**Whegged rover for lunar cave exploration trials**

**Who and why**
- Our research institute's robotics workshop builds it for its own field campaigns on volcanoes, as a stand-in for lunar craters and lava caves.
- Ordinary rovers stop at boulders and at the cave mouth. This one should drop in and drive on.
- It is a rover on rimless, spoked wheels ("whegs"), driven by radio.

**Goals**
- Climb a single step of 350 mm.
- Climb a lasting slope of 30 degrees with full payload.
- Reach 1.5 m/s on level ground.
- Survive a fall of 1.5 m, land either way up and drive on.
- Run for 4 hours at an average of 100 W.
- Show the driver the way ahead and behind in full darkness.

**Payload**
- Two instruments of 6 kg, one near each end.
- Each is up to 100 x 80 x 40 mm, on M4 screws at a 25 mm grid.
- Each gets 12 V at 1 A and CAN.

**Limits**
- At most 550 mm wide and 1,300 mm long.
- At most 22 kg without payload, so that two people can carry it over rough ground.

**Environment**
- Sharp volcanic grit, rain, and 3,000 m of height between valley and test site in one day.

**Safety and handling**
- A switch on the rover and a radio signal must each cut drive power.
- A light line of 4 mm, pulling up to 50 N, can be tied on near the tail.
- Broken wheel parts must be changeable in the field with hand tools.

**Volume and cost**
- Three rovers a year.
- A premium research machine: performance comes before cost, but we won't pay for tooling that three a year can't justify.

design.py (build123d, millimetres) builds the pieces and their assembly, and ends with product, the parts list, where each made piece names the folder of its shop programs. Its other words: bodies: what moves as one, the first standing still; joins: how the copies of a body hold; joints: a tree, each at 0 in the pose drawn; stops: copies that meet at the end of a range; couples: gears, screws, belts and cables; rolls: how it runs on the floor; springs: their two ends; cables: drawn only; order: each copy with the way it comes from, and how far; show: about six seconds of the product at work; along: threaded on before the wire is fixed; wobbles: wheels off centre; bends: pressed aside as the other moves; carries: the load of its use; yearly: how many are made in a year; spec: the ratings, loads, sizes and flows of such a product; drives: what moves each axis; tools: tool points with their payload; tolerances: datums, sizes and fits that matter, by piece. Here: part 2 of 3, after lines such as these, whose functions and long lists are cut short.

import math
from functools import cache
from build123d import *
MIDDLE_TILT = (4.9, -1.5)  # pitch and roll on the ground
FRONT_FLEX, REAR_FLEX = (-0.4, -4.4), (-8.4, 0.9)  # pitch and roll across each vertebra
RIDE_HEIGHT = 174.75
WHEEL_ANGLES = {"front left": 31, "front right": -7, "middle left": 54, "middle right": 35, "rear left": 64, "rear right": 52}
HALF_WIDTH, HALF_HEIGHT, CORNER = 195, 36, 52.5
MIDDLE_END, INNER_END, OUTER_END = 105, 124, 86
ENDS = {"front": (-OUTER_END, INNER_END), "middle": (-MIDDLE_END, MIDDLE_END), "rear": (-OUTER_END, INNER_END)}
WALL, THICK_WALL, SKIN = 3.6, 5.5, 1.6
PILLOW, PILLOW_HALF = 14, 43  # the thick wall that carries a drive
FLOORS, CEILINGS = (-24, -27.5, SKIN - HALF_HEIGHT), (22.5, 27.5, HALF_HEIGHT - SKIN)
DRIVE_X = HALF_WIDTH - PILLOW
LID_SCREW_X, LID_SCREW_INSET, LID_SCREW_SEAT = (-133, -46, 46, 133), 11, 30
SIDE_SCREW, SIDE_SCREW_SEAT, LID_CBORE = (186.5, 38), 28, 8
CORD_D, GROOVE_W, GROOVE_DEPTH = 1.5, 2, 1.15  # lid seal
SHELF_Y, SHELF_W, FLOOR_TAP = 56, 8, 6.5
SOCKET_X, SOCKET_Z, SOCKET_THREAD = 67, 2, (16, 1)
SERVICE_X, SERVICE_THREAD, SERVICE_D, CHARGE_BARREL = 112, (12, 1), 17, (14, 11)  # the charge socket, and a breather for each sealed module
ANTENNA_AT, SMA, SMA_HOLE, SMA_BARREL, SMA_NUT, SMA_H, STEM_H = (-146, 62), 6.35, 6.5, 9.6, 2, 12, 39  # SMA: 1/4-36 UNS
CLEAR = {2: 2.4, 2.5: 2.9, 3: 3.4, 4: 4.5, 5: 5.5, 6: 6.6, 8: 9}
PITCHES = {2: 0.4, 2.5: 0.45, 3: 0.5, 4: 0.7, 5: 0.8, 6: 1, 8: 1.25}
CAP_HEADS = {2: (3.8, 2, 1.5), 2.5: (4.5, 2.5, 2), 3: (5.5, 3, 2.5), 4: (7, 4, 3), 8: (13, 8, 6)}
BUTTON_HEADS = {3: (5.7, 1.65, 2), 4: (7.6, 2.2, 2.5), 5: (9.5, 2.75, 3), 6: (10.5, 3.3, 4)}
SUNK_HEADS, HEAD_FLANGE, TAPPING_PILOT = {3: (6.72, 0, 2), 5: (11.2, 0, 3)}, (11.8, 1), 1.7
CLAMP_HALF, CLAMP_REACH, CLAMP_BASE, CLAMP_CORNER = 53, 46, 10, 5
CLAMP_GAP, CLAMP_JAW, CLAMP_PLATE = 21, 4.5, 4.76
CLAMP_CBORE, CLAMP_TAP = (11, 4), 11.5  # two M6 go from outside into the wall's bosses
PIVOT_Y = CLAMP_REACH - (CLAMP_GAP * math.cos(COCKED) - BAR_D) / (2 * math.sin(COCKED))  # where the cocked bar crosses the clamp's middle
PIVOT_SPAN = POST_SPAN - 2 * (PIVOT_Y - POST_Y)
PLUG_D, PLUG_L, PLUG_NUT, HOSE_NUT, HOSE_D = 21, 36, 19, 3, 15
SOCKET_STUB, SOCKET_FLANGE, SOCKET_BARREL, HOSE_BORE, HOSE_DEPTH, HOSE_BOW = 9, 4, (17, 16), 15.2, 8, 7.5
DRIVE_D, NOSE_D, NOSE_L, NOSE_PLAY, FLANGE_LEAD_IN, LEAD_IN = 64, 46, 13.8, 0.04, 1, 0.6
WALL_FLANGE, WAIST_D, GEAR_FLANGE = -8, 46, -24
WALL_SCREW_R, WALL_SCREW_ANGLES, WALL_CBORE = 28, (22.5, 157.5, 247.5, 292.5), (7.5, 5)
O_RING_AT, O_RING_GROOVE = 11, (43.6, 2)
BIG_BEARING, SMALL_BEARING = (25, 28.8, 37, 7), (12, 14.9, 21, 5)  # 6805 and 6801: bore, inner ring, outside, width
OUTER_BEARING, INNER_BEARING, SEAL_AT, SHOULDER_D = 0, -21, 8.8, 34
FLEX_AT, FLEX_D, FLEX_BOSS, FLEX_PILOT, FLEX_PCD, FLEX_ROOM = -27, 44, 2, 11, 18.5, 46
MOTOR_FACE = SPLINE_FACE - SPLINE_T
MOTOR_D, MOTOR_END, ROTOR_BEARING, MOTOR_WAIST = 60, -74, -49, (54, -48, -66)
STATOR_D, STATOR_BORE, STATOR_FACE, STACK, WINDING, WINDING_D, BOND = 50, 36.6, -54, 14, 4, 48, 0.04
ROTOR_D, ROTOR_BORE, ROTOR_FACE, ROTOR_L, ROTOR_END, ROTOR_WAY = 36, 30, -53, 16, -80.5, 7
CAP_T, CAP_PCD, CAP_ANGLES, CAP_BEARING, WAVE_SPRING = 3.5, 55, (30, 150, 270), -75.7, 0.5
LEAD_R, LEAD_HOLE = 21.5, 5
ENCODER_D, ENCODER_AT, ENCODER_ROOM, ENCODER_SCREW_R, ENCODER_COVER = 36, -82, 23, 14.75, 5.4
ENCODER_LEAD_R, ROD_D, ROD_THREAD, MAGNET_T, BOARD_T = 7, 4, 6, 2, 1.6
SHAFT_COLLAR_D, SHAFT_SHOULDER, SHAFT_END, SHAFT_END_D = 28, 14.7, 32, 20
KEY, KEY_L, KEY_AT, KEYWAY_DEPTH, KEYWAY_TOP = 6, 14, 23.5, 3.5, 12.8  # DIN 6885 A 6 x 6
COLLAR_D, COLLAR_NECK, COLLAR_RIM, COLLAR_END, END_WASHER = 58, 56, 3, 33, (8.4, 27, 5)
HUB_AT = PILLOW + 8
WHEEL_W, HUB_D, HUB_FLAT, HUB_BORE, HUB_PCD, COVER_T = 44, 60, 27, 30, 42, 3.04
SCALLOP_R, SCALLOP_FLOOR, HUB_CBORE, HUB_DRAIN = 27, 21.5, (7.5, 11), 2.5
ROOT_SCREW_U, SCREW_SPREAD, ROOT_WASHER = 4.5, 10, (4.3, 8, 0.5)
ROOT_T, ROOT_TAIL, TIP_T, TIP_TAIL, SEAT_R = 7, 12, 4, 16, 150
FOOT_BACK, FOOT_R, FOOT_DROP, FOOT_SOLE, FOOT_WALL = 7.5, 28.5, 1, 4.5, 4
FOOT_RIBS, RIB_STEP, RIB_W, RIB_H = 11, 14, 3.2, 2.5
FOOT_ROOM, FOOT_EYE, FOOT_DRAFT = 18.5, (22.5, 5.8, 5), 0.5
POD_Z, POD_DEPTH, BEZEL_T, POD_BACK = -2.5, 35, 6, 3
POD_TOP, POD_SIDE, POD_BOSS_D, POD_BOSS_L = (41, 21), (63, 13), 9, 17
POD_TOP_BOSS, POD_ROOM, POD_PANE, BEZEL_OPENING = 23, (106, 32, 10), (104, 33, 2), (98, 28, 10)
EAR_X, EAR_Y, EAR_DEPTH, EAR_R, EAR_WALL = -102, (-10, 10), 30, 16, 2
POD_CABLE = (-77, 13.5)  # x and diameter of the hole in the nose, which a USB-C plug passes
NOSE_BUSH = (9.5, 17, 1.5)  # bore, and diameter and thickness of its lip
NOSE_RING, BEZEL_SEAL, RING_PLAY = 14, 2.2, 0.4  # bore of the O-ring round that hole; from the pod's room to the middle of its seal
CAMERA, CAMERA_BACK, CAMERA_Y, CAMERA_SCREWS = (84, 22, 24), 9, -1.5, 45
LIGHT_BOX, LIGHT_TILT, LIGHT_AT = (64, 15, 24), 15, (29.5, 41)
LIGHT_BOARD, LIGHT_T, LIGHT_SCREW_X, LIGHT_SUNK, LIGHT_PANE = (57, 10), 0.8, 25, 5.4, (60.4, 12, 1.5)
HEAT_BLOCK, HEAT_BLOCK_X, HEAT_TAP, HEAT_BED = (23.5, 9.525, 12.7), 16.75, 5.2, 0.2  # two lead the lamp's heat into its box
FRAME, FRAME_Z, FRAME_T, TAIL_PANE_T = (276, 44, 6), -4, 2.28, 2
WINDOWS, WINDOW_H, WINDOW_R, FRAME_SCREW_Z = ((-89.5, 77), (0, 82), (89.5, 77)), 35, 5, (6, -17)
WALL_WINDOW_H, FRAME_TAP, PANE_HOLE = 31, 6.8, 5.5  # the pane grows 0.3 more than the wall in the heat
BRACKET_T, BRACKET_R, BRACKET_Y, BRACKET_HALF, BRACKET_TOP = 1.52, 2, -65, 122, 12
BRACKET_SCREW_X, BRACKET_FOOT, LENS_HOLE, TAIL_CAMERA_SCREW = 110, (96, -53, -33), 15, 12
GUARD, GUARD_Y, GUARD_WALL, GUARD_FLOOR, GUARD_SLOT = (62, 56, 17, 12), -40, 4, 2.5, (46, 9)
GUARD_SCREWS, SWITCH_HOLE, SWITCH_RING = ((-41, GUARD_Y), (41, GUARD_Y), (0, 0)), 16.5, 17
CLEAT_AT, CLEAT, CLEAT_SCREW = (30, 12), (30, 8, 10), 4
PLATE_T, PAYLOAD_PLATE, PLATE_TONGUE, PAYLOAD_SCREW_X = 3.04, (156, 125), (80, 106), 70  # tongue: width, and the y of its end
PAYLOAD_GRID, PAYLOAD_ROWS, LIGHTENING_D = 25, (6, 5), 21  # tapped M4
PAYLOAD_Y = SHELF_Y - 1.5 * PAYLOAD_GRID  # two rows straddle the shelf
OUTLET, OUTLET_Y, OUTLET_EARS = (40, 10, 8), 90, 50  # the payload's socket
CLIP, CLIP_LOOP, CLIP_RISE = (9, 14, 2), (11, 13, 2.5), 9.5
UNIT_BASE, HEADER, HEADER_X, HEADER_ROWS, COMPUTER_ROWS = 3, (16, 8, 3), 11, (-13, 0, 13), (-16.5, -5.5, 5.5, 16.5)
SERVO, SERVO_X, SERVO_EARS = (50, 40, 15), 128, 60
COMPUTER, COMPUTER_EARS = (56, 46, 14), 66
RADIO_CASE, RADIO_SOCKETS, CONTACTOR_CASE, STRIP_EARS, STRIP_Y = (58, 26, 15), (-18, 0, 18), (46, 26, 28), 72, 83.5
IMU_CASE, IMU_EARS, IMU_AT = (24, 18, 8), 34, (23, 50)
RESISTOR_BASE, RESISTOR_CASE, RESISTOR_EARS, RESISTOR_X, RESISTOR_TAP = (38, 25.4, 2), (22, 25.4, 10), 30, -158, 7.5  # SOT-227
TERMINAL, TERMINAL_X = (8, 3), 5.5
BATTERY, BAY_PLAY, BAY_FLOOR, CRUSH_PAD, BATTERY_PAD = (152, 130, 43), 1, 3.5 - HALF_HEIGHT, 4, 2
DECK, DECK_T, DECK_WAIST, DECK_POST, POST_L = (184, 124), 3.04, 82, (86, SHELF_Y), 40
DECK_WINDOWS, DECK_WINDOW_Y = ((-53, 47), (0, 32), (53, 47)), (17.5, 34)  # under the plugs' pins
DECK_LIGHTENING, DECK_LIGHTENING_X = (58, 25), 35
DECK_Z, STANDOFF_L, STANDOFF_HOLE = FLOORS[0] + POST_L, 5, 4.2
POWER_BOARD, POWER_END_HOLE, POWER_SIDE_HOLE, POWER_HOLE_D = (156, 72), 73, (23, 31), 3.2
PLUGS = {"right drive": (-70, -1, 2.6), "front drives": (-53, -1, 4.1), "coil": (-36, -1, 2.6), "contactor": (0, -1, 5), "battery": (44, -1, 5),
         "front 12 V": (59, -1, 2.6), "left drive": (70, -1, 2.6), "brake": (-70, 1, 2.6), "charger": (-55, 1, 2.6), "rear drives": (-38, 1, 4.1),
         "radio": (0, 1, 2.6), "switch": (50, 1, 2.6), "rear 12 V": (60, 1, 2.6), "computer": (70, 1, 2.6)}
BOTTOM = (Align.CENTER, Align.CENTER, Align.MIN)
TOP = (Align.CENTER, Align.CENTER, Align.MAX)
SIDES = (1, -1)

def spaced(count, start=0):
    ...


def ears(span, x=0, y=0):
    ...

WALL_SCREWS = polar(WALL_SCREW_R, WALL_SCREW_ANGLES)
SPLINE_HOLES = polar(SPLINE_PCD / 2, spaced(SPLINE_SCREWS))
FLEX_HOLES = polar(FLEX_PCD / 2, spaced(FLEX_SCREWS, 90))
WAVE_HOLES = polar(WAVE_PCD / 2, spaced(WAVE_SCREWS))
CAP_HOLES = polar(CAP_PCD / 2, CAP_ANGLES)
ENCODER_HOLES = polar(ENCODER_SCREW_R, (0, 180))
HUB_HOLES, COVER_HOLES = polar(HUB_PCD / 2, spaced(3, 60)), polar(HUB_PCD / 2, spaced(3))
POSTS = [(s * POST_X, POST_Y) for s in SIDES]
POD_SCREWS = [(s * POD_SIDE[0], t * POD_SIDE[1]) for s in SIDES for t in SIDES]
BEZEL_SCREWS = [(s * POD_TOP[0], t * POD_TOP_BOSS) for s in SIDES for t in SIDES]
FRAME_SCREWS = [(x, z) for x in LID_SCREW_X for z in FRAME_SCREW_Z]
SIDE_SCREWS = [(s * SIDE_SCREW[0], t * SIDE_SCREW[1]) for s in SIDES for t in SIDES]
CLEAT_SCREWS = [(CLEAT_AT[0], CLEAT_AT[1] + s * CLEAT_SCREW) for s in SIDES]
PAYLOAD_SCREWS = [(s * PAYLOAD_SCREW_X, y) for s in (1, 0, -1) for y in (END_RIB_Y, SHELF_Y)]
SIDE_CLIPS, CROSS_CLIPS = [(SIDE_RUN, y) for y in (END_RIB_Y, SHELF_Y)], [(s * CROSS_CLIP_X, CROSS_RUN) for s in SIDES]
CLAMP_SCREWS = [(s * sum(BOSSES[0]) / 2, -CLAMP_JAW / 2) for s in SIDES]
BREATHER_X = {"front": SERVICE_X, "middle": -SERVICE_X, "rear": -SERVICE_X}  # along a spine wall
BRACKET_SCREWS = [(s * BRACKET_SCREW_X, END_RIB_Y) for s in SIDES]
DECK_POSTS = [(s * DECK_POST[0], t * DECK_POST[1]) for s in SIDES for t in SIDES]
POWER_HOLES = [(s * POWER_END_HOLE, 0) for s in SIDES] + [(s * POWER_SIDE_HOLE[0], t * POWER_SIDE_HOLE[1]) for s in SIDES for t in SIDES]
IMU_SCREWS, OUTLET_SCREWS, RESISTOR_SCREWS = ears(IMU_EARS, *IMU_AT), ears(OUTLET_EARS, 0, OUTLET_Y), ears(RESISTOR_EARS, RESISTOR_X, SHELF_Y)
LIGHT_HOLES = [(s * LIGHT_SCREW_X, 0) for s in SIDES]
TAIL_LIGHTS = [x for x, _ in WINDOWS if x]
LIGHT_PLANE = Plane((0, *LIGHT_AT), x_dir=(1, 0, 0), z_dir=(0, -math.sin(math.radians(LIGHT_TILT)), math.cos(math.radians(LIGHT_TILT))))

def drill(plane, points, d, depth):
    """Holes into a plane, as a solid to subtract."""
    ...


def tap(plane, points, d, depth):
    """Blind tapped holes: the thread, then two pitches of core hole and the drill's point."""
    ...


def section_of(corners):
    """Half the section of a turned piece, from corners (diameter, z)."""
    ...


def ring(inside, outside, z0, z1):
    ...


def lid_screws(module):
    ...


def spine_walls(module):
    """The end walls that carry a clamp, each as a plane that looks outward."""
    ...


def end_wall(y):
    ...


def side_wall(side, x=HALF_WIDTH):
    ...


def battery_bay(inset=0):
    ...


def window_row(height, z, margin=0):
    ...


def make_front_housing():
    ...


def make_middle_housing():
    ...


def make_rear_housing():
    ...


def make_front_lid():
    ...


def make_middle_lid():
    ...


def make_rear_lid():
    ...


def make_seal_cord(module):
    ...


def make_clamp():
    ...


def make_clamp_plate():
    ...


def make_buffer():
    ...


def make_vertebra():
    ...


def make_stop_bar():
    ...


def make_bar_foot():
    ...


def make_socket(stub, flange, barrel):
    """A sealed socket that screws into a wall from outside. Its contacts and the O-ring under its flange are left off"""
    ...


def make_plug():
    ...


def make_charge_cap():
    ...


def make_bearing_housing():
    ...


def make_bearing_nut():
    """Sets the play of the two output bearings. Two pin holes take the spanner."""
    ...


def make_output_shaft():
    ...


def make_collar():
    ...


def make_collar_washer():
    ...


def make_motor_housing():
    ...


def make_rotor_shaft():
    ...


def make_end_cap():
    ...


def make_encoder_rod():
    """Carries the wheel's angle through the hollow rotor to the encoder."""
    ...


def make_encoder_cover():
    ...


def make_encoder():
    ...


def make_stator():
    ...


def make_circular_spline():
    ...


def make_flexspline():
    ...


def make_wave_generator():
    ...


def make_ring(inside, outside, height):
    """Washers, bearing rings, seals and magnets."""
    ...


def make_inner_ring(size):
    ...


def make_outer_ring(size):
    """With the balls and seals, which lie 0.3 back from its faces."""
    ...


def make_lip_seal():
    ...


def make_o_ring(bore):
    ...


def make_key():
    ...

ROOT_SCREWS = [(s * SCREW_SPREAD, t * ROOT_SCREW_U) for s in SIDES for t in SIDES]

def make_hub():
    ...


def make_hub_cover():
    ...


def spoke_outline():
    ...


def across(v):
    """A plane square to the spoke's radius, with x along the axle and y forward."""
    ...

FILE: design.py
FOOT_BOLTS = [(s * SCREW_SPREAD, -FOOT_BACK) for s in SIDES]


def make_spoke():
    with BuildPart() as spoke:
        extrude(spoke_outline(), WHEEL_W / 2, both=True)
        add([drill(across(HUB_FLAT + ROOT_T), ROOT_SCREWS, CLEAR[4], ROOT_T), drill(across(SEAT_R), FOOT_BOLTS, CLEAR[5], TIP_T + 1)], mode=Mode.SUBTRACT)
    return spoke.part


def foot_blank():
    centre, above, half = (0, -FOOT_DROP), (Align.CENTER, Align.MIN), WHEEL_W / 2
    sweep_angle = RIB_STEP * (FOOT_RIBS - 1)
    with BuildSketch() as tread:
        with Locations(centre):
            Circle(FOOT_R)
        Rectangle(2 * FOOT_R + 1, FOOT_R, align=above, mode=Mode.INTERSECT)
        fillet(tread.vertices().group_by(Axis.Y)[0], 3)
        with Locations(centre), PolarLocations(FOOT_R, FOOT_RIBS, 90 - sweep_angle / 2, sweep_angle, endpoint=True):
            RectangleRounded(2 * RIB_H, RIB_W, 0.6)
    with BuildSketch() as hollow:
        with Locations(centre):
            Circle(FOOT_R - FOOT_WALL)
        with Locations((0, FOOT_SOLE)):
            Rectangle(2 * FOOT_ROOM, FOOT_R, align=above, mode=Mode.INTERSECT)
        fillet(hollow.vertices().filter_by(lambda v: abs(v.X) > FOOT_ROOM - 0.1), 5)
        with Locations(*[(s * FOOT_EYE[0], FOOT_EYE[1]) for s in SIDES]):
            Circle(FOOT_EYE[2] / 2)
    with BuildPart() as foot:
        extrude(tread.sketch, half)
        extrude(hollow.sketch, half, mode=Mode.SUBTRACT)
        draft(foot.faces().filter_by(Plane.XY, reverse=True), Plane.XY, FOOT_DRAFT)
        mirror(about=Plane.XY)
    return foot.part


FOOT_HOLES = [(x, 0) for x, _ in FOOT_BOLTS]


def make_foot():
    with BuildPart() as foot:
        add(foot_blank())
        add(drill(across(FOOT_SOLE), FOOT_HOLES, CLEAR[5], FOOT_SOLE), mode=Mode.SUBTRACT)
    return foot.part


# ---------------------------------------------------------------- camera pod
def pod_outline(bosses):
    (top_x, top_y), (side_x, side_y) = POD_TOP, POD_SIDE
    half = [(top_x + 3, -top_y), (side_x, -side_y), (side_x, side_y), (top_x + 3, top_y)]
    with BuildSketch() as outline:
        Polygon(*half, *[(-x, -y) for x, y in half], align=None)
        with Locations(*bosses):
            Circle(POD_BOSS_D / 2)
    return outline.sketch


def round_pod_room(margin):
    with BuildSketch() as outline:
        RectangleRounded(POD_ROOM[0] + 2 * margin, POD_ROOM[1] + 2 * margin, POD_ROOM[2] + margin)
    return outline.sketch


def ring_seat(at, bore):
    """The recess for an O-ring in a face that lies on z = 0."""
    return drill(Plane.XY.offset(GROOVE_DEPTH), [at], bore + 2 * CORD_D + RING_PLAY, GROOVE_DEPTH)


def ear_outline(inset=0, back=0):
    with BuildSketch(Plane.XZ) as outline:
        Polygon((EAR_X + inset, back), (-POD_TOP[0], back), (-POD_TOP[0], EAR_DEPTH - inset), (EAR_X + inset, EAR_DEPTH - inset), align=None)
        fillet(outline.vertices().group_by(Axis.X)[0].sort_by(Axis.Y)[-1], EAR_R - inset)
    return outline.sketch


def make_camera_pod():
    box_w, box_h, box_l = LIGHT_BOX
    front = Plane.XY.offset(POD_DEPTH)
    with BuildPart() as pod:
        extrude(pod_outline(POD_SCREWS), POD_DEPTH)
        add(drill(front, BEZEL_SCREWS, POD_BOSS_D, POD_BOSS_L))
        extrude(ear_outline(), EAR_Y[1], both=True)
        with Locations(LIGHT_PLANE):
            Box(box_w, box_h, box_l, align=TOP)
        with Locations((0, POD_TOP[1], POD_DEPTH - 1)):
            Box(box_w, box_h - 4, POD_BOSS_L + 1.5, align=(Align.CENTER, Align.MIN, Align.MAX))
        with BuildSketch(front):
            RectangleRounded(*POD_ROOM)
        extrude(amount=POD_BACK - POD_DEPTH, mode=Mode.SUBTRACT)
        extrude(ear_outline(EAR_WALL, POD_BACK), EAR_Y[1] - EAR_WALL, both=True, mode=Mode.SUBTRACT)
        add([drill(Plane.XY.offset(POD_BACK), [(POD_CABLE[0], 0)], POD_CABLE[1], POD_BACK), ring_seat((POD_CABLE[0], 0), NOSE_RING)], mode=Mode.SUBTRACT)
        with BuildSketch(front):
            add(round_pod_room(BEZEL_SEAL + GROOVE_W / 2))
            add(round_pod_room(BEZEL_SEAL - GROOVE_W / 2), mode=Mode.SUBTRACT)
        extrude(amount=-GROOVE_DEPTH, mode=Mode.SUBTRACT)
        with Locations((0, CAMERA_Y)):
            Box(CAMERA_SCREWS + 12, 12, CAMERA_BACK, align=BOTTOM)
        with Locations(LIGHT_PLANE):
            Box(*LIGHT_PANE, align=TOP, mode=Mode.SUBTRACT)
            Box(LIGHT_BOARD[0] + 1, LIGHT_BOARD[1] + 0.6, LIGHT_SUNK, align=TOP, mode=Mode.SUBTRACT)
            Box(2 * HEAT_BLOCK_X + HEAT_BLOCK[0] + 2 * HEAT_BED, HEAT_BLOCK[1] + 2 * HEAT_BED, LIGHT_SUNK + HEAT_BLOCK[2], align=TOP, mode=Mode.SUBTRACT)
            Box(2 * HEAT_BLOCK_X - HEAT_BLOCK[0], HEAT_BLOCK[1] + 2 * HEAT_BED, box_l - 2, align=TOP, mode=Mode.SUBTRACT)
        with Locations((0, POD_ROOM[1] / 2 - 1, 23)):  # the light's lead comes down here
            Box(2 * HEAT_BLOCK_X - HEAT_BLOCK[0], box_h, 8, align=(Align.CENTER, Align.MIN, Align.CENTER), mode=Mode.SUBTRACT)
        camera = [(s * CAMERA_SCREWS / 2, CAMERA_Y) for s in SIDES]
        add([drill(front, POD_SCREWS, CLEAR[3], POD_DEPTH), drill(front, BEZEL_SCREWS, 4, 8),
             drill(Plane.XY.offset(CAMERA_BACK), camera, CLEAR[3], CAMERA_BACK), drill(Plane.XY.offset(4), camera, 6.5, 4)], mode=Mode.SUBTRACT)
    return pod.part


def make_nose_bush():
    """Slit, so that it goes round the cables once their plugs are through. The slit is left off"""
    (bore, lip, thick), outside = NOSE_BUSH, POD_CABLE[1] + 0.2
    with BuildPart() as bush:
        revolve(section_of([(bore, -thick), (lip, -thick), (lip, 0), (outside, 0), (outside, THICK_WALL - 1), (outside - 1, THICK_WALL), (bore, THICK_WALL)]), Axis.Z)
    return bush.part


def make_bezel_seal():
    path = round_pod_room(BEZEL_SEAL).wire()
    with BuildPart() as seal:
        with BuildSketch(Plane(path @ 0, z_dir=path % 0)):
            Circle(CORD_D / 2)
        sweep(path=path)
    return seal.part


def make_bezel():
    with BuildPart() as bezel:
        extrude(pod_outline(POD_SCREWS + BEZEL_SCREWS), BEZEL_T)
        with BuildSketch():
            RectangleRounded(*BEZEL_OPENING)
        extrude(amount=BEZEL_T, mode=Mode.SUBTRACT)
        chamfer(bezel.faces().sort_by(Axis.Z)[-1].inner_wires()[0].edges(), 2.5)
        with BuildSketch():
            RectangleRounded(POD_PANE[0] + 0.8, POD_PANE[1] + 0.8, POD_ROOM[2] + 0.4)
        extrude(amount=POD_PANE[2] + 0.1, mode=Mode.SUBTRACT)
        with Locations(Plane.XY.offset(BEZEL_T)), Locations(*POD_SCREWS, *BEZEL_SCREWS):
            CounterBoreHole(CLEAR[3] / 2, 3.1, 1)
    return bezel.part


def make_pod_pane():
    with BuildPart() as pane:
        with BuildSketch():
            RectangleRounded(*POD_PANE[:2], POD_ROOM[2])
        extrude(amount=POD_PANE[2])
    return pane.part


def make_light_pane():
    with BuildPart() as pane:
        with BuildSketch():
            RectangleRounded(LIGHT_PANE[0] - 0.4, LIGHT_PANE[1] - 0.4, 1)
        extrude(amount=LIGHT_PANE[2])
    return pane.part


def make_camera():
    width, height, depth = CAMERA
    with BuildPart() as camera:
        with BuildSketch():
            SlotOverall(width, height)
        extrude(amount=depth)
        with BuildSketch(Plane.XY.offset(depth)):
            SlotOverall(width - 4, height - 4)
        extrude(amount=-1, mode=Mode.SUBTRACT)
        add(drill(Plane.XY.offset(4), [(s * CAMERA_SCREWS / 2, 0) for s in SIDES], 3, 4), mode=Mode.SUBTRACT)
    return camera.part


def make_camera_glass():
    with BuildPart() as glass:
        with BuildSketch():
            SlotOverall(CAMERA[0] - 4, CAMERA[1] - 4)
        extrude(amount=1)
        add(drill(Plane.XY.offset(1), [(x, 0) for x in (-28, -12, 8, 26)], 7, 0.4), mode=Mode.SUBTRACT)
    return glass.part


def make_light_board():
    with BuildPart() as board:
        with BuildSketch():
            Rectangle(*LIGHT_BOARD)
            with Locations(*LIGHT_HOLES):
                Circle(CLEAR[2] / 2, mode=Mode.SUBTRACT)
        extrude(amount=LIGHT_T)
    return board.part


def make_heat_block():
    with BuildPart() as block:
        Box(*HEAT_BLOCK, align=TOP)
        add(tap(Plane.XY, [(LIGHT_SCREW_X - HEAT_BLOCK_X, 0)], 2, HEAT_TAP), mode=Mode.SUBTRACT)
    return block.part


# ---------------------------------------------------------------- tail and lids' fittings
def tail_outline(hole):
    with BuildSketch() as outline:
        with Locations((0, FRAME_Z)):
            RectangleRounded(*FRAME)
        with Locations(*FRAME_SCREWS):
            Circle(hole / 2, mode=Mode.SUBTRACT)
    return outline.sketch


def make_tail_frame():
    with BuildPart() as frame:
        extrude(tail_outline(CLEAR[4]), FRAME_T)
        extrude(window_row(WINDOW_H, FRAME_Z), FRAME_T, mode=Mode.SUBTRACT)
    return frame.part


def make_tail_pane():
    with BuildPart() as pane:
        extrude(tail_outline(PANE_HOLE), TAIL_PANE_T)
    return pane.part


def bracket_holes():
    """Holes in the upright of the tail bracket: x, z and diameter."""
    screws = [(x + dx, FRAME_Z, 2) for x in TAIL_LIGHTS for dx, _ in LIGHT_HOLES] + [(s * TAIL_CAMERA_SCREW, FRAME_Z, TAPPING_PILOT) for s in SIDES]
    return screws + [(x, FRAME_Z, 9) for x in TAIL_LIGHTS] + [(0, FRAME_Z, LENS_HOLE)]


def make_tail_bracket():
    floor, (notch_x, notch_y, toe) = FLOORS[0], BRACKET_FOOT
    inner = BRACKET_Y + BRACKET_T
    with BuildPart() as bracket:
        with BuildSketch(Plane.YZ) as angle:
            Polygon((BRACKET_Y, floor), (toe, floor), (toe, floor + BRACKET_T), (inner, floor + BRACKET_T), (inner, BRACKET_TOP), (BRACKET_Y, BRACKET_TOP), align=None)
            fillet(angle.vertices().sort_by_distance((inner, floor + BRACKET_T))[0], BRACKET_R)
            fillet(angle.vertices().sort_by_distance((BRACKET_Y, floor))[0], BRACKET_R + BRACKET_T)
        extrude(amount=BRACKET_HALF, both=True)
        with Locations((0, notch_y, floor)):
            Box(2 * notch_x, -notch_y, 10, align=(Align.CENTER, Align.MIN, Align.CENTER), mode=Mode.SUBTRACT)
        add([drill(end_wall(BRACKET_Y), [(x, z)], d, BRACKET_T) for x, z, d in bracket_holes()], mode=Mode.SUBTRACT)
        add(drill(Plane.XY.offset(floor + BRACKET_T), BRACKET_SCREWS, CLEAR[3], BRACKET_T), mode=Mode.SUBTRACT)
    return bracket.part


def make_tail_camera():
    with BuildPart() as camera:
        Box(30, 24, 2, align=TOP)
        Cylinder(LENS_HOLE / 2 - 0.5, 14, align=BOTTOM)
        with Locations((0, 0, -2)):
            Box(9, 5, 4, align=TOP)
        add(drill(Plane.XY, [(s * TAIL_CAMERA_SCREW, 0) for s in SIDES], 2.4, 2), mode=Mode.SUBTRACT)
    return camera.part


def make_switch_guard():
    width, length, height, corner = GUARD
    with BuildPart() as guard:
        with BuildSketch():
            with Locations((0, GUARD_Y)):
                RectangleRounded(width, length, corner)
        extrude(amount=height)
        with BuildSketch(Plane.XY.offset(GUARD_FLOOR)):
            with Locations((0, GUARD_Y)):
                RectangleRounded(width - 2 * GUARD_WALL, length - 2 * GUARD_WALL, corner - GUARD_WALL)
        extrude(amount=height, mode=Mode.SUBTRACT)
        fillet(guard.edges().group_by(Axis.Z)[-1], 1.5)
        with BuildSketch():
            for screw in GUARD_SCREWS:
                SlotArc(Edge.make_line((0, GUARD_Y), screw), 12)
        extrude(amount=GUARD_FLOOR)
        floor = Plane.XY.offset(GUARD_FLOOR)
        add([drill(floor, GUARD_SCREWS, CLEAR[3], GUARD_FLOOR), drill(floor, [(0, GUARD_Y)], SWITCH_HOLE, GUARD_FLOOR),
             ring_seat((0, GUARD_Y), SWITCH_RING)], mode=Mode.SUBTRACT)
        with BuildSketch(Plane.XZ.offset(-GUARD_Y)):  # front and back are open loops, through which rain runs out
            with Locations((0, GUARD_FLOOR + GUARD_SLOT[1] / 2)):
                SlotOverall(*GUARD_SLOT)
        extrude(amount=length, both=True, mode=Mode.SUBTRACT)
    return guard.part


def make_cleat():
    length, width, height = CLEAT
    with BuildPart() as cleat:
        with BuildSketch():
            SlotOverall(length, width, rotation=90)
        extrude(amount=height)
        with BuildSketch(Plane.YZ):
            with GridLocations(length + 2, 0, 2, 1):
                RectangleRounded(length - 4 * CLEAT_SCREW + 2, height + 2, 2)
        extrude(amount=width, both=True, mode=Mode.SUBTRACT)
        add(drill(Plane.XY.offset(height), [(0, s * CLEAT_SCREW) for s in SIDES], CLEAR[3], height), mode=Mode.SUBTRACT)
    return cleat.part


def make_panel_part(head, height, thread, length):
    """The main switch, antenna socket and breather: a head on the panel and a threaded body behind it."""
    with BuildPart() as part:
        Cylinder(head / 2, height, align=BOTTOM)
        chamfer(part.edges().sort_by(Axis.Z)[-1], 0.5)
        Cylinder(thread / 2, length, align=TOP)
    return part.part


def make_antenna_plug():
    with BuildPart() as plug:
        revolve(section_of([(SMA, 0), (9, 0), (9, SMA_H - SMA_NUT - 1), (0, SMA_H - SMA_NUT - 1), (0, SMA_BARREL - SKIN - SMA_NUT), (SMA, SMA_BARREL - SKIN - SMA_NUT)]), Axis.Z)
    return plug.part


def make_antenna_stem():
    with BuildPart() as stem:
        revolve(section_of([(0, 0), (7, 0), (7, 16), (5.5, 18), (5.5, STEM_H), (0, STEM_H)]), Axis.Z)
    return stem.part


# ---------------------------------------------------------------- equipment
def payload_grid(fewer=0):
    """The tapped holes, or with one row and column fewer the places between them."""
    columns, rows = (count - fewer for count in PAYLOAD_ROWS)
    return [((i - (columns - 1) / 2) * PAYLOAD_GRID, PAYLOAD_Y + (j - (rows - 1) / 2) * PAYLOAD_GRID) for i in range(columns) for j in range(rows)]


def make_payload_plate():
    top = Plane.XY.offset(PLATE_T)
    with BuildPart() as plate:
        with BuildSketch() as outline:
            with Locations((0, PAYLOAD_Y)):
                Rectangle(*PAYLOAD_PLATE)
            Rectangle(*PLATE_TONGUE, align=(Align.CENTER, Align.MIN))
            fillet(outline.vertices(), 4)
            with Locations(*[p for p in payload_grid(1) if p not in PAYLOAD_SCREWS]):
                Circle(LIGHTENING_D / 2, mode=Mode.SUBTRACT)
        extrude(amount=PLATE_T)
        add([drill(top, payload_grid(), 4, PLATE_T), drill(top, CROSS_CLIPS + OUTLET_SCREWS, 3, PLATE_T)], mode=Mode.SUBTRACT)
        with Locations(top), Locations(*PAYLOAD_SCREWS):
            CounterSinkHole(CLEAR[3] / 2, SUNK_HEADS[3][0] / 2, counter_sink_angle=90)
    return plate.part


def make_cable_clip():
    """A screw-on saddle with its tie drawn shut. The cables run along y."""
    (width, length, thick), (inside, outside, strap) = CLIP, CLIP_LOOP
    with BuildPart() as clip:
        with Locations((0, (length - width) / 2)):
            Box(width, length, thick, align=BOTTOM)
        Hole(CLEAR[3] / 2)
        with BuildSketch(Plane.XZ.offset(width / 2 - length)):
            Rectangle(width / 2, CLIP_RISE, align=(Align.CENTER, Align.MIN))
            with Locations((0, CLIP_RISE)):
                Circle(outside / 2)
                Circle(inside / 2, mode=Mode.SUBTRACT)
        extrude(amount=strap)
    return clip.part


def make_deck():
    near, far = DECK_WINDOW_Y
    with BuildPart() as deck:
        with BuildSketch() as outline:
            Rectangle(*DECK)
            with GridLocations(DECK[0], 0, 2, 1):
                Rectangle(DECK[0] - 2 * DECK_WAIST, 2 * PILLOW_HALF, mode=Mode.SUBTRACT)
            fillet(outline.vertices(), 4)
            for x, width in DECK_WINDOWS:
                with Locations((x, 0)), GridLocations(0, near + far, 1, 2):
                    RectangleRounded(width, far - near, 3, mode=Mode.SUBTRACT)
            with GridLocations(2 * DECK_LIGHTENING_X, 0, 2, 1):
                RectangleRounded(*DECK_LIGHTENING, 3, mode=Mode.SUBTRACT)
            with Locations(*DECK_POSTS):
                Circle(CLEAR[3] / 2, mode=Mode.SUBTRACT)
            with Locations(*POWER_HOLES):
                Circle(STANDOFF_HOLE / 2, mode=Mode.SUBTRACT)
            with Locations(*IMU_SCREWS):
                Circle(1.5, mode=Mode.SUBTRACT)
        extrude(amount=DECK_T)
    return deck.part


def make_power_board():
    with BuildPart() as board:
        with BuildSketch():
            Rectangle(*POWER_BOARD)
            with Locations(*POWER_HOLES):
                Circle(POWER_HOLE_D / 2, mode=Mode.SUBTRACT)
        extrude(amount=BOARD_T)
    return board.part


def make_unit(size, span, sockets=(), terminals=False):
    """A cased unit on a base with two ears. On top are its sockets, or two screw terminals."""
    length, width, height = size
    with BuildPart() as unit:
        with BuildSketch():
            RectangleRounded(length, width, 3)
        extrude(amount=height)
        with BuildSketch():
            SlotCenterToCenter(span, 10)
            with Locations(*ears(span)):
                Circle(CLEAR[3] / 2, mode=Mode.SUBTRACT)
        extrude(amount=UNIT_BASE)
        for x, y in sockets:
            with Locations((x, y, height)):
                Box(*HEADER, align=BOTTOM)
        if terminals:
            with Locations((0, 0, height)), Locations(*ears(2 * TERMINAL_X)):
                Cylinder(TERMINAL[0] / 2, TERMINAL[1], align=BOTTOM)
    return unit.part


def socket_rows(rows):
    return [(s * HEADER_X, y) for y in rows for s in SIDES]


def make_inertial_sensor():
    with BuildPart() as sensor:
        add(make_unit(IMU_CASE, IMU_EARS))
        with Locations(Plane((0, IMU_CASE[1] / 2, IMU_CASE[2] / 2), x_dir=(1, 0, 0), z_dir=(0, 1, 0))):
            Box(HEADER[0] - 4, IMU_CASE[2] - 2, HEADER[2], align=BOTTOM)
    return sensor.part


def make_brake_resistor():
    length, width, thick = RESISTOR_BASE
    with BuildPart() as resistor:
        with BuildSketch():
            RectangleRounded(length, width, 5)
            with Locations(*ears(RESISTOR_EARS)):
                Circle(CLEAR[4] / 2, mode=Mode.SUBTRACT)
        extrude(amount=thick)
        Box(*RESISTOR_CASE, align=BOTTOM)
        with Locations((0, 0, RESISTOR_CASE[2])), Locations(*ears(2 * TERMINAL_X)):
            Cylinder(TERMINAL[0] / 2, TERMINAL[1], align=BOTTOM)
    return resistor.part


def make_battery():
    with BuildPart() as pack:
        extrude(battery_bay(BAY_PLAY), BATTERY[2])
    return pack.part


def make_crush_pad():
    with BuildPart() as pad:
        extrude(battery_bay(BAY_PLAY), CRUSH_PAD)
    return pad.part


def make_battery_pad():
    with BuildPart() as pad:
        extrude(battery_bay(5), BATTERY_PAD)
    return pad.part


def make_deck_post():
    with BuildPart() as post:
        with BuildSketch():
            RegularPolygon(2.75, 6, major_radius=False)
        extrude(amount=POST_L)
        Cylinder(1.5, 5, align=TOP)
        add(drill(Plane.XY.offset(POST_L), [(0, 0)], 3, 9), mode=Mode.SUBTRACT)
    return post.part


# ---------------------------------------------------------------- screws and nuts
def make_screw(d, length, head):
    """A socket screw with a cap, button, flanged button or sunk head."""
    across_head, high, key = {"cap": CAP_HEADS, "button": BUTTON_HEADS, "flanged": BUTTON_HEADS, "sunk": SUNK_HEADS}[head][d]
    flange, rim = HEAD_FLANGE
    crown = {"cap": [(across_head, 0), (across_head, 0.9 * high), (0.9 * across_head, high)],
             "button": [(across_head, 0), (across_head, 0.15 * high), (0.85 * across_head, 0.6 * high), (0.5 * across_head, high)],
             "flanged": [(flange, 0), (flange, rim), (0.9 * across_head, rim), (0.5 * across_head, high)],
             "sunk": [(across_head, 0)]}[head]
    neck = (d - across_head) / 2 if head == "sunk" else 0
    with BuildPart() as screw:
        revolve(section_of([(0, -length), (d, -length), (d, neck), *crown, (0, high)]), Axis.Z)
        with BuildSketch(Plane.XY.offset(high)):
            RegularPolygon(key / 2, 6, major_radius=False)
        extrude(amount=-0.45 * d, mode=Mode.SUBTRACT)
    return screw.part


def make_tapping_screw():
    with BuildPart() as screw:
        revolve(section_of([(0, -6.5), (2.2, -4.7), (2.2, 0), (4.2, 0), (4.2, 1), (2.8, 1.8), (0, 1.8)]), Axis.Z)
    return screw.part


def make_insert():
    with BuildPart() as insert:
        revolve(ring(3, 4, -6, 0), Axis.Z)
    return insert.part


def make_nut(d, flats, height):
    with BuildPart() as nut:
        with BuildSketch():
            RegularPolygon(flats / 2, 6, major_radius=False)
            Circle(d / 2, mode=Mode.SUBTRACT)
        extrude(amount=height)
    return nut.part


# ---------------------------------------------------------------- where things stand
FLIP, ABOUT_TURN = Rot(180, 0, 0), Rot(0, 0, 180)
MIDDLE = Pos(Z=RIDE_HEIGHT) * Rot(*MIDDLE_TILT, 0)


def spine(way, flex):
    """The frames of a vertebra and of the module beyond it."""
    pitch, roll, half_span = Rot(X=flex[0] / 2), Rot(Y=flex[1] / 2), Pos(Y=way * PIVOT_SPAN / 2)
    vertebra = MIDDLE * Pos(Y=way * (MIDDLE_END + PIVOT_Y)) * pitch * roll * half_span
    return vertebra, vertebra * half_span * roll * pitch * Pos(Y=way * (PIVOT_Y + INNER_END))

(FRONT_LINK, FRONT), (REAR_LINK, REAR_AHEAD) = spine(-1, FRONT_FLEX), spine(1, REAR_FLEX)
REAR = REAR_AHEAD * ABOUT_TURN
MODULES = {"front": FRONT, "middle": MIDDLE, "rear": REAR}
HEADINGS = {"front": FRONT, "middle": MIDDLE, "rear": REAR_AHEAD}  # all with x to the left
AXLES = [(name, name.split()[0], 1 if "left" in name else -1) for name in WHEEL_ANGLES]
DRIVES = [HEADINGS[module] * side_wall(side, DRIVE_X).location for _, module, side in AXLES]
WHEELS = [drive * Rot(Z=side * WHEEL_ANGLES[name]) for drive, (name, _, side) in zip(DRIVES, AXLES)]
HUBS = [wheel * Pos(Z=HUB_AT) for wheel in WHEELS]
SPOKES = [hub * Pos(Z=WHEEL_W / 2) * Rot(Z=a) * Rot(Y=180 * (side > 0)) for hub, (_, _, side) in zip(HUBS, AXLES) for a in spaced(3)]
WALLS = [MODULES[module] * wall.location for module in MODULES for wall in spine_walls(module)]
CLAMPS = [wall * Rot(-90, 0, 0) * ABOUT_TURN for wall in WALLS]
# Power crosses the spine on the rover's right, and signals on its left.
POWER_SOCKETS, SIGNAL_SOCKETS = ([wall * Pos(side * t * SOCKET_X, SOCKET_Z) for wall, t in zip(WALLS, (-1, 1, -1, 1))] for side in (-1, 1))
SERVOS = [HEADINGS[module] * Pos(side * SERVO_X, SHELF_Y if module == "front" else -SHELF_Y, FLOORS[0]) for _, module, side in AXLES]
MIDDLE_FLOOR, PLATES = MIDDLE * Pos(Z=FLOORS[0]), [frame * Pos(Z=FLOORS[0] + PLATE_T) for frame in (FRONT, REAR)]
RADIO, CONTACTOR = (MIDDLE_FLOOR * Pos(Y=t * STRIP_Y) for t in SIDES)
CLIPS = [clip for plate in PLATES for clip in (*[plate * Pos(x, y, -PLATE_T) for x, y in SIDE_CLIPS], *[plate * Pos(x, y) * Rot(Z=math.copysign(90, x)) for x, y in CROSS_CLIPS])]
POD = FRONT * end_wall(-OUTER_END).location * Pos(Y=POD_Z)
TAIL, BRACKET = REAR * end_wall(-OUTER_END).location, REAR * end_wall(BRACKET_Y).location
LIGHTS = [POD * LIGHT_PLANE.location * Pos(Z=-LIGHT_SUNK), *[BRACKET * Pos(x, FRAME_Z) for x in TAIL_LIGHTS]]
TAIL_CAMERA = BRACKET * Pos(0, FRAME_Z, -BRACKET_T)
BACK_WALL = MIDDLE * end_wall(MIDDLE_END).location
BREATHERS = [frame * end_wall(ENDS[module][1]).location * Pos(X=BREATHER_X[module]) for module, frame in MODULES.items()]
POWER, PACK_Z = MIDDLE * Pos(Z=DECK_Z + STANDOFF_L), BAY_FLOOR + CRUSH_PAD
ANTENNA, REAR_TOP = MIDDLE * Pos(*ANTENNA_AT, HALF_HEIGHT), REAR * Pos(Z=HALF_HEIGHT)


def on(frames, piece, points=((0, 0),), z=0, turn=Location()):
    """Copies of a piece at the points of each frame, at height z."""
    return [frame * Pos(*point, z) * turn * piece for frame in frames for point in points]


if __name__ == "__main__":
    m25x8, m25x12, m3x8, m3x10, m3x20, m3x45 = (make_screw(d, length, "cap") for d, length in ((2.5, 8), (2.5, 12), (3, 8), (3, 10), (3, 20), (3, 45)))
    m2x5, m4x8, m4x16, m4x20, m4x40, m8x20 = (make_screw(d, length, "cap") for d, length in ((2, 5), (4, 8), (4, 16), (4, 20), (4, 40), (8, 20)))
    b3x6, b3x8, b3x16, b4x10, b4x16, b6x16 = (make_screw(d, length, "button") for d, length in ((3, 6), (3, 8), (3, 16), (4, 10), (4, 16), (6, 16)))
    socket, hose_plug, hose_nut = make_socket(SOCKET_THREAD[0], PLUG_D, SOCKET_BARREL), make_plug(), make_ring(HOSE_BORE, PLUG_D, HOSE_NUT)
    big_inner, big_outer, wide_washer = make_inner_ring(BIG_BEARING), make_outer_ring(BIG_BEARING), make_ring(8.4, 24, 2)
    ends, root, sole = [FRONT, REAR], across(HUB_FLAT + ROOT_T).location, across(SEAT_R + FOOT_SOLE).location
    assembly = Compound(children=[
        MIDDLE * make_middle_housing(),  # Middle housing-1
        FRONT * make_front_housing(),  # Front housing-1
        REAR * make_rear_housing(),  # Rear housing-1
        MIDDLE * make_middle_lid(),  # Middle lid-1
        FRONT * make_front_lid(),  # Front lid-1
        REAR * make_rear_lid(),  # Rear lid-1
        MIDDLE * make_seal_cord("middle"),  # Middle seal cord-1
        *on(ends, make_seal_cord("front")),  # End seal cord
        *[s for m, f in MODULES.items() for s in on([f], m4x20, lid_screws(m), LID_SCREW_SEAT) + on([f], m4x20, SIDE_SCREWS, SIDE_SCREW_SEAT)],  # Lid screw, self-sealing
        *on([FRONT_LINK, REAR_LINK], make_vertebra()),  # Vertebra
        *on([FRONT_LINK, REAR_LINK], make_stop_bar(), turn=Rot(X=90)),  # Stop bar
        *on([c * Rot(Y=a) for c in CLAMPS for a in (180, 0)], make_bar_foot(), [(0, PIVOT_Y)], CLAMP_GAP / 2),  # Bar foot
        *on(CLAMPS, make_clamp()),  # Clamp
        *on(CLAMPS, make_clamp_plate(), z=CLAMP_GAP / 2),  # Clamp plate
        *on([c * Rot(Y=a) for c in CLAMPS for a in (0, 180)], make_buffer(), POSTS, -CLAMP_GAP / 2),  # Buffer
        *on(CLAMPS, wide_washer, POSTS, CLAMP_GAP / 2 + CLAMP_PLATE),  # Clamp washer
        *on(CLAMPS, m8x20, POSTS, CLAMP_GAP / 2 + CLAMP_PLATE + 2),  # Vertebra screw, thread lock
        *on(WALLS, b6x16, CLAMP_SCREWS, CLAMP_BASE - CLAMP_CBORE[1]),  # Clamp screw, thread lock
        *on(POWER_SOCKETS, socket),  # Power socket
        *on(POWER_SOCKETS, hose_plug),  # Power plug
        *on(POWER_SOCKETS, hose_nut, z=PLUG_L),  # Power plug nut
        *on(SIGNAL_SOCKETS, socket),  # Signal socket
        *on(SIGNAL_SOCKETS, hose_plug),  # Signal plug
        *on(SIGNAL_SOCKETS, hose_nut, z=PLUG_L),  # Signal plug nut
        *on(DRIVES, make_bearing_housing()),  # Bearing housing
        *on(DRIVES, make_o_ring((O_RING_GROOVE[0] + NOSE_D) / 2 - CORD_D), z=O_RING_AT),  # Drive O-ring
        *on(DRIVES, make_lip_seal(), z=SEAL_AT),  # Lip seal
        *[d * Pos(Z=z) * big_outer for d in DRIVES for z in (OUTER_BEARING, INNER_BEARING, ROTOR_BEARING)],  # Large bearing outer ring
        *[d * Pos(Z=z) * big_inner for d in DRIVES for z in (OUTER_BEARING, INNER_BEARING, ROTOR_BEARING)],  # Large bearing inner ring
        *on(DRIVES, make_outer_ring(SMALL_BEARING), z=CAP_BEARING),  # Small bearing outer ring
        *on(DRIVES, make_inner_ring(SMALL_BEARING), z=CAP_BEARING),  # Small bearing inner ring
        *on(DRIVES, make_ring(SMALL_BEARING[2] - 2.5, SMALL_BEARING[2] - 0.2, WAVE_SPRING + 0.2), z=CAP_BEARING - WAVE_SPRING),  # Wave spring
        *on(DRIVES, make_bearing_nut()),  # Bearing nut, thread lock
        *on(WHEELS, make_output_shaft()),  # Output shaft
        *on(WHEELS, make_flexspline()),  # Flexspline
        *on(WHEELS, m3x8, FLEX_HOLES, FLEX_AT - FLEX_BOSS, FLIP),  # Flexspline screw, thread lock
        *on(DRIVES, make_circular_spline()),  # Circular spline
        *on(DRIVES, m3x20, SPLINE_HOLES, GEAR_FLANGE),  # Spline screw, thread lock
        *on(DRIVES, make_wave_generator()),  # Wave generator
        *on(DRIVES, b3x8, WAVE_HOLES, MOTOR_FACE + 3),  # Wave generator screw, thread lock
        *on(DRIVES, make_motor_housing()),  # Motor housing
        *on(DRIVES, make_stator()),  # Stator
        *on(DRIVES, make_ring(ROTOR_BORE, ROTOR_D, ROTOR_L), z=ROTOR_FACE - ROTOR_L),  # Rotor
        *on(DRIVES, make_rotor_shaft()),  # Rotor shaft
        *on(DRIVES, make_end_cap()),  # End cap
        *on(DRIVES, m25x8, CAP_HOLES, MOTOR_END - CAP_T, FLIP),  # End cap screw, thread lock
        *on(DRIVES, make_ring(SMALL_BEARING[0] + BOND, 18, MAGNET_T), z=ROTOR_END),  # Rotor magnet
        *on(WHEELS, make_encoder_rod()),  # Encoder rod, thread lock
        *on(WHEELS, make_ring(0, ROD_D, MAGNET_T), z=ROTOR_END),  # Wheel magnet
        *on(DRIVES, make_encoder(), z=ENCODER_AT),  # Encoder
        *on(DRIVES, make_encoder_cover(), z=ENCODER_AT - BOARD_T),  # Encoder cover
        *on(DRIVES, m25x12, ENCODER_HOLES, ENCODER_AT - BOARD_T - ENCODER_COVER, FLIP),  # Encoder screw, thread lock
        *on(DRIVES, m4x16, WALL_SCREWS, PILLOW - WALL_CBORE[1]),  # Drive screw, self-sealing, thread lock
        *on(WHEELS, make_key(), [(0, SHAFT_END_D / 2 - KEYWAY_DEPTH)], KEY_AT, across(0).location),  # Key
        *on(WHEELS, make_collar()),  # Collar
        *on(WHEELS, make_collar_washer(), z=COLLAR_END),  # Collar washer
        *on(WHEELS, m8x20, z=COLLAR_END + END_WASHER[2]),  # Collar screw, thread lock
        *on(HUBS, make_hub()),  # Hub
        *on(HUBS, m4x40, HUB_HOLES, WHEEL_W - HUB_CBORE[1]),  # Hub screw, thread lock
        *on(HUBS, make_hub_cover(), z=WHEEL_W),  # Hub cover
        *on(HUBS, make_screw(5, 12, "sunk"), COVER_HOLES, WHEEL_W + COVER_T),  # Cover screw, thread lock
        *on(SPOKES, make_spoke()),  # Spoke
        *on([s * root for s in SPOKES], make_ring(*ROOT_WASHER), ROOT_SCREWS),  # Spoke washer
        *on([s * root for s in SPOKES], b4x16, ROOT_SCREWS, ROOT_WASHER[2]),  # Spoke screw, thread lock
        *on(SPOKES, make_foot(), [(-FOOT_BACK, SEAT_R)]),  # Foot
        *on([s * sole for s in SPOKES], make_screw(5, 16, "flanged"), FOOT_BOLTS, -FOOT_SOLE - TIP_T, FLIP),  # Foot bolt
        *on([s * sole for s in SPOKES], make_ring(5.3, 10, 1), FOOT_BOLTS),  # Foot washer
        *on([s * sole for s in SPOKES], make_nut(5, 8, 6.2), FOOT_BOLTS, 1),  # Foot nut
        *on(SERVOS, make_unit(SERVO, SERVO_EARS, socket_rows(HEADER_ROWS))),  # Servo drive
        RADIO * make_unit(RADIO_CASE, STRIP_EARS, [(x, 0) for x in RADIO_SOCKETS]),  # Radio-1
        CONTACTOR * make_unit(CONTACTOR_CASE, STRIP_EARS, terminals=True),  # Contactor-1
        *on(PLATES, make_unit(OUTLET, OUTLET_EARS, socket_rows([0])), [(0, OUTLET_Y)]),  # Payload socket
        *[*on(SERVOS, m3x8, ears(SERVO_EARS), UNIT_BASE), *on([RADIO, CONTACTOR], m3x8, ears(STRIP_EARS), UNIT_BASE), *on(PLATES, m3x8, OUTLET_SCREWS, UNIT_BASE)],  # Unit screw, thread lock
        MIDDLE_FLOOR * Pos(SERVO_X, SHELF_Y) * make_unit(COMPUTER, COMPUTER_EARS, socket_rows(COMPUTER_ROWS)),  # Computer-1
        *on([MIDDLE_FLOOR], b3x8, ears(COMPUTER_EARS, SERVO_X, SHELF_Y), UNIT_BASE),  # Computer screw, thread lock
        MIDDLE_FLOOR * Pos(RESISTOR_X, SHELF_Y) * make_brake_resistor(),  # Brake resistor-1
        *on([MIDDLE_FLOOR], m4x8, RESISTOR_SCREWS, RESISTOR_BASE[2]),  # Resistor screw, thread lock
        *on(ends, make_payload_plate(), z=FLOORS[0]),  # Payload plate
        *on(PLATES, make_screw(3, 8, "sunk"), PAYLOAD_SCREWS),  # Payload screw, thread lock
        *on(CLIPS, make_cable_clip()),  # Cable clip
        *on(CLIPS, b3x6, z=CLIP[2]),  # Clip screw
        MIDDLE * Pos(Z=BAY_FLOOR) * make_crush_pad(),  # Crush pad-1
        MIDDLE * Pos(Z=PACK_Z) * make_battery(),  # Battery-1
        MIDDLE * Pos(Z=PACK_Z + BATTERY[2]) * make_battery_pad(),  # Battery pad-1
        *on([MIDDLE], make_deck_post(), DECK_POSTS, FLOORS[0]),  # Deck post
        MIDDLE * Pos(Z=DECK_Z) * make_deck(),  # Deck-1
        *on([MIDDLE], b3x8, DECK_POSTS, DECK_Z + DECK_T),  # Deck screw, thread lock
        *on([POWER], make_ring(3, STANDOFF_HOLE, STANDOFF_L), POWER_HOLES, -STANDOFF_L),  # Standoff
        POWER * make_power_board(),  # Power board-1
        *on([POWER], b3x6, POWER_HOLES, BOARD_T),  # Board screw, thread lock
        MIDDLE * Pos(*IMU_AT, DECK_Z + DECK_T) * make_inertial_sensor(),  # Inertial sensor-1
        *on([MIDDLE], b3x6, IMU_SCREWS, DECK_Z + DECK_T + UNIT_BASE),  # Sensor screw, thread lock
        BACK_WALL * Pos(X=SERVICE_X) * make_socket(SERVICE_THREAD[0], SERVICE_D, CHARGE_BARREL),  # Charge socket-1
        BACK_WALL * Pos(X=SERVICE_X) * make_charge_cap(),  # Charge cap-1
        *on(BREATHERS, make_panel_part(SERVICE_D, 6, SERVICE_THREAD[0], 6)),  # Breather
        ANTENNA * Pos(Z=-SKIN) * FLIP * make_panel_part(9, 6, SMA, SMA_BARREL),  # Antenna socket-1
        ANTENNA * make_nut(SMA, 8, SMA_NUT),  # Antenna nut-1
        ANTENNA * Pos(Z=SMA_NUT + 1) * make_antenna_plug(),  # Antenna plug-1
        ANTENNA * Pos(Z=SMA_H) * make_antenna_stem(),  # Antenna stem-1
        POD * make_camera_pod(),  # Camera pod-1
        POD * Pos(POD_CABLE[0], 0, GROOVE_DEPTH / 2) * make_o_ring(NOSE_RING),  # Nose O-ring-1
        POD * Pos(POD_CABLE[0], 0, -THICK_WALL) * make_nose_bush(),  # Nose bush-1
        POD * Pos(Z=POD_DEPTH - GROOVE_DEPTH + CORD_D / 2) * make_bezel_seal(),  # Bezel seal-1
        POD * Pos(Z=POD_DEPTH) * make_bezel(),  # Bezel-1
        POD * Pos(Z=POD_DEPTH + 0.1) * make_pod_pane(),  # Camera window-1
        POD * Pos(0, CAMERA_Y, CAMERA_BACK) * make_camera(),  # Camera-1
        POD * Pos(0, CAMERA_Y, CAMERA_BACK + CAMERA[2] - 1) * make_camera_glass(),  # Camera glass-1
        *on([POD], m3x8, [(s * CAMERA_SCREWS / 2, CAMERA_Y) for s in SIDES], 4, FLIP),  # Camera screw, self-sealing, thread lock
        *on([POD], make_insert(), BEZEL_SCREWS, POD_DEPTH),  # Insert
        *on([POD], m3x10, BEZEL_SCREWS, POD_DEPTH + BEZEL_T - 1),  # Bezel screw, nylon patch
        *on([POD], m3x45, POD_SCREWS, POD_DEPTH + BEZEL_T - 1),  # Pod screw, thread lock
        POD * LIGHT_PLANE.location * Pos(Z=-LIGHT_PANE[2]) * make_light_pane(),  # Light window-1
        *on(LIGHTS, make_light_board()),  # Light board
        *on(LIGHTS, m2x5, LIGHT_HOLES, LIGHT_T),  # Light screw
        *on([LIGHTS[0], LIGHTS[0] * ABOUT_TURN], make_heat_block(), [(HEAT_BLOCK_X, 0)]),  # Heat block
        REAR * make_tail_bracket(),  # Tail bracket-1
        *on([REAR], b3x6, BRACKET_SCREWS, FLOORS[0] + BRACKET_T),  # Bracket screw, thread lock
        TAIL_CAMERA * make_tail_camera(),  # Tail camera-1
        *on([TAIL_CAMERA], make_tapping_screw(), [(s * TAIL_CAMERA_SCREW, 0) for s in SIDES], -2, FLIP),  # Tail camera screw
        TAIL * make_tail_pane(),  # Tail window-1
        TAIL * Pos(Z=TAIL_PANE_T) * make_tail_frame(),  # Tail frame-1
        *on([TAIL], b4x10, FRAME_SCREWS, TAIL_PANE_T + FRAME_T),  # Frame screw, nylon patch
        REAR_TOP * make_switch_guard(),  # Switch guard-1
        REAR_TOP * Pos(0, GUARD_Y, GROOVE_DEPTH / 2) * make_o_ring(SWITCH_RING),  # Switch O-ring-1
        *on([REAR_TOP], b3x8, GUARD_SCREWS, GUARD_FLOOR),  # Guard screw, thread lock
        REAR_TOP * Pos(0, GUARD_Y, GUARD_FLOOR) * make_panel_part(22, 9, 16, 24),  # Main switch-1
        REAR_TOP * Pos(0, GUARD_Y, -SKIN - 3) * make_nut(16, 19, 3),  # Switch nut-1
        REAR_TOP * Pos(*CLEAT_AT) * make_cleat(),  # Cleat-1
        *on([REAR_TOP], b3x16, CLEAT_SCREWS, CLEAT[2]),  # Cleat screw, thread lock
    ])


# ---------------------------------------------------------------- the product
# Thread lock also shuts the threads that run through a wall. Beside polycarbonate, which it would crack, a nylon patch takes its place.
LOCKED = ("Flexspline screw", "Spline screw", "Wave generator screw", "End cap screw", "Encoder screw", "Encoder rod", "Bearing nut", "Drive screw",
          "Collar screw", "Hub screw", "Cover screw", "Spoke screw", "Clamp screw", "Vertebra screw", "Unit screw", "Payload screw", "Bracket screw",
          "Deck screw", "Board screw", "Computer screw", "Sensor screw", "Resistor screw", "Pod screw", "Camera screw", "Guard screw", "Cleat screw")
PATCHED = ("Frame screw", "Bezel screw")
SEALING = ("Lid screw", "Drive screw", "Camera screw")
# Class 12.9, black, where friction carries a wheel's torque. All are under cover.
HIGH_TENSILE = ("Flexspline screw", "Spline screw", "Hub screw")


def full_name(piece):
    return piece + ", self-sealing" * (piece in SEALING) + ", thread lock" * (piece in LOCKED) + ", nylon patch" * (piece in PATCHED)


def copies(piece, count, k=0):
    """The names of the k-th lot of count copies."""
    return [f"{full_name(piece)}-{k * count + n + 1}" for n in range(count)]


def point(frame, x=0, y=0, z=0):
    return [round(v, 3) for v in (frame * Pos(x, y, z)).position]


def way(frame, x=0, y=0, z=0):
    return [round(v, 6) for v in ((frame * Pos(x, y, z)).position - frame.position).normalized()]


def put(names, frame=None, direction=(0, 0, 1), travel=60):
    names = [names] if isinstance(names, str) else names
    return {"put": names, "from": way(frame, *direction), "travel": travel} if frame else {"put": names}


def slide(names, frame, *moves):
    """Several straight moves, from the piece's place outward."""
    return {"put": names, "path": [[round(v * Vector(move).length, 4) for v in way(frame, *move)] for move in moves]}


def thread(d, start, end, male=False, pitch=None):
    return {"male": male, "d": d, "pitch": pitch or PITCHES[d], "from": list(start), "to": list(end)}


def made(folder, material, finish, **more):
    return {"folder": folder, "material": material, "finish": finish, **more}


def bought(name, finish=None, material=None, grams=None, **more):
    return {k: v for k, v in dict(bought=name, finish=finish, material=material, grams=grams, **more).items() if v is not None}


def route(body, d, *corners):
    """A run of cable inside a module, through corners rounded to 3.6 diameters."""
    frame, at = MODULES[body], [Vector(c) for c in corners]
    ways = [(b - a).normalized() for a, b in zip(at, at[1:])]
    marks = [(at[0], ways[0])]
    for corner, before, after in zip(at[1:], ways, ways[1:]):
        lead = 3.6 * d * math.tan(math.radians(before.get_angle(after)) / 2)
        marks += [(corner - before * lead, before), (corner + after * lead, after)]
    marks.append((at[-1], ways[-1]))
    marks = [m for k, m in enumerate(marks) if k == 0 or (m[0] - marks[k - 1][0]).dot(m[1]) > 0.5]
    return [[body, point(frame, *p), way(frame, *w)] for p, w in marks]


def cable(d, finish, body, *corners):
    return {"d": d, "finish": finish, "through": route(body, d, *corners)}


def pair(d, finish, body, *corners):
    """Two cores, side by side along one run."""
    marks = [(Vector(at), Vector(ahead)) for _, at, ahead in route(body, d, *corners)]
    asides = [marks[0][1].cross(Vector(0, 1, 1)).normalized() * (d + 0.1) / 2]
    for (_, last), (_, ahead) in zip(marks, marks[1:]):
        asides.append(asides[-1] - (last + ahead) * asides[-1].dot(ahead) / (1 + last.dot(ahead)))
    return [{"d": d, "finish": colour, "through": [[body, [round(v, 3) for v in at + aside * s], list(ahead)] for (at, ahead), aside in zip(marks, asides)]}
            for s, colour in zip(SIDES, (finish, "black rubber"))]


def plug(name, y, aside=0):
    """A lead's way straight out of a plug of the power board, as far as y."""
    x, edge, height = PLUGS[name]
    return [(x + aside, edge * reach, DECK_Z + STANDOFF_L + BOARD_T + height) for reach in (POWER_BOARD[1] / 2, y)]


def drop(x, y, z, top=FLOORS[0] + SERVO[2] + HEADER[2]):
    """From the height z down into a socket on top of a unit."""
    return [(x, y, z), (x, y, top)]


def from_computer(x, row, z):
    return drop(x, SHELF_Y + COMPUTER_ROWS[row], z, FLOORS[0] + COMPUTER[2] + HEADER[2])[::-1]


def into_wall(side, end, y, dx=0, dz=0):
    """From y straight into the back of the spine socket in the wall at end."""
    return [(side * SOCKET_X + dx, math.copysign(reach, end), SOCKET_Z + dz) for reach in (y, abs(end) - SOCKET_STUB)]


NEAR, FAR = SERVO_X - HEADER_X, SERVO_X + HEADER_X  # the two columns of sockets on a servo drive and on the computer
MOTOR_ROW, BUS_ROW, FEED_ROW = (SHELF_Y + y for y in HEADER_ROWS)
SIDE_Z, CROSS_Z, NOSE = FLOORS[0] + CLIP_RISE, FLOORS[0] + PLATE_T + CLIP_RISE, -OUTER_END
# Over the insulation: cores of 6, 2.5, 1.5 and 1 mm2, of 0.22 for JST PH and 0.08 for JST SH plugs, and the sheaths of CAN and USB
PACK_CORE, FEED_CORE, DRIVE_CORE, SMALL_CORE, THIN_CORE, LAMP_CORE, CAN, USB = 5, 3.6, 3, 2.4, 1.4, 0.8, 3, 3.5
RED, WHITE, BLUE, PURPLE, DARK = "red rubber", "white rubber", "blue rubber", "purple rubber", "black rubber"


def drive_cables(module, s):
    t, cap, plug_x = -1 if module == "middle" else 1, DRIVE_X + STATOR_FACE - STACK - WINDING, DRIVE_X + ENCODER_AT - BOARD_T - ENCODER_COVER
    motor = [(s * cap, 0, LEAD_R), (s * 85, 0, LEAD_R), (s * 85, t * MOTOR_ROW, LEAD_R + 1.5), *drop(s * NEAR, t * MOTOR_ROW, LEAD_R + 1.5)]
    encoder = [(s * plug_x, 0, ENCODER_LEAD_R), (s * 82, 0, ENCODER_LEAD_R), (s * 82, t * 35, ENCODER_LEAD_R), (s * 126, t * 35, ENCODER_LEAD_R), *drop(s * FAR, t * MOTOR_ROW, ENCODER_LEAD_R)]
    return [cable(4.4, "orange rubber", module, *motor), cable(2.5, "grey rubber", module, *encoder)]
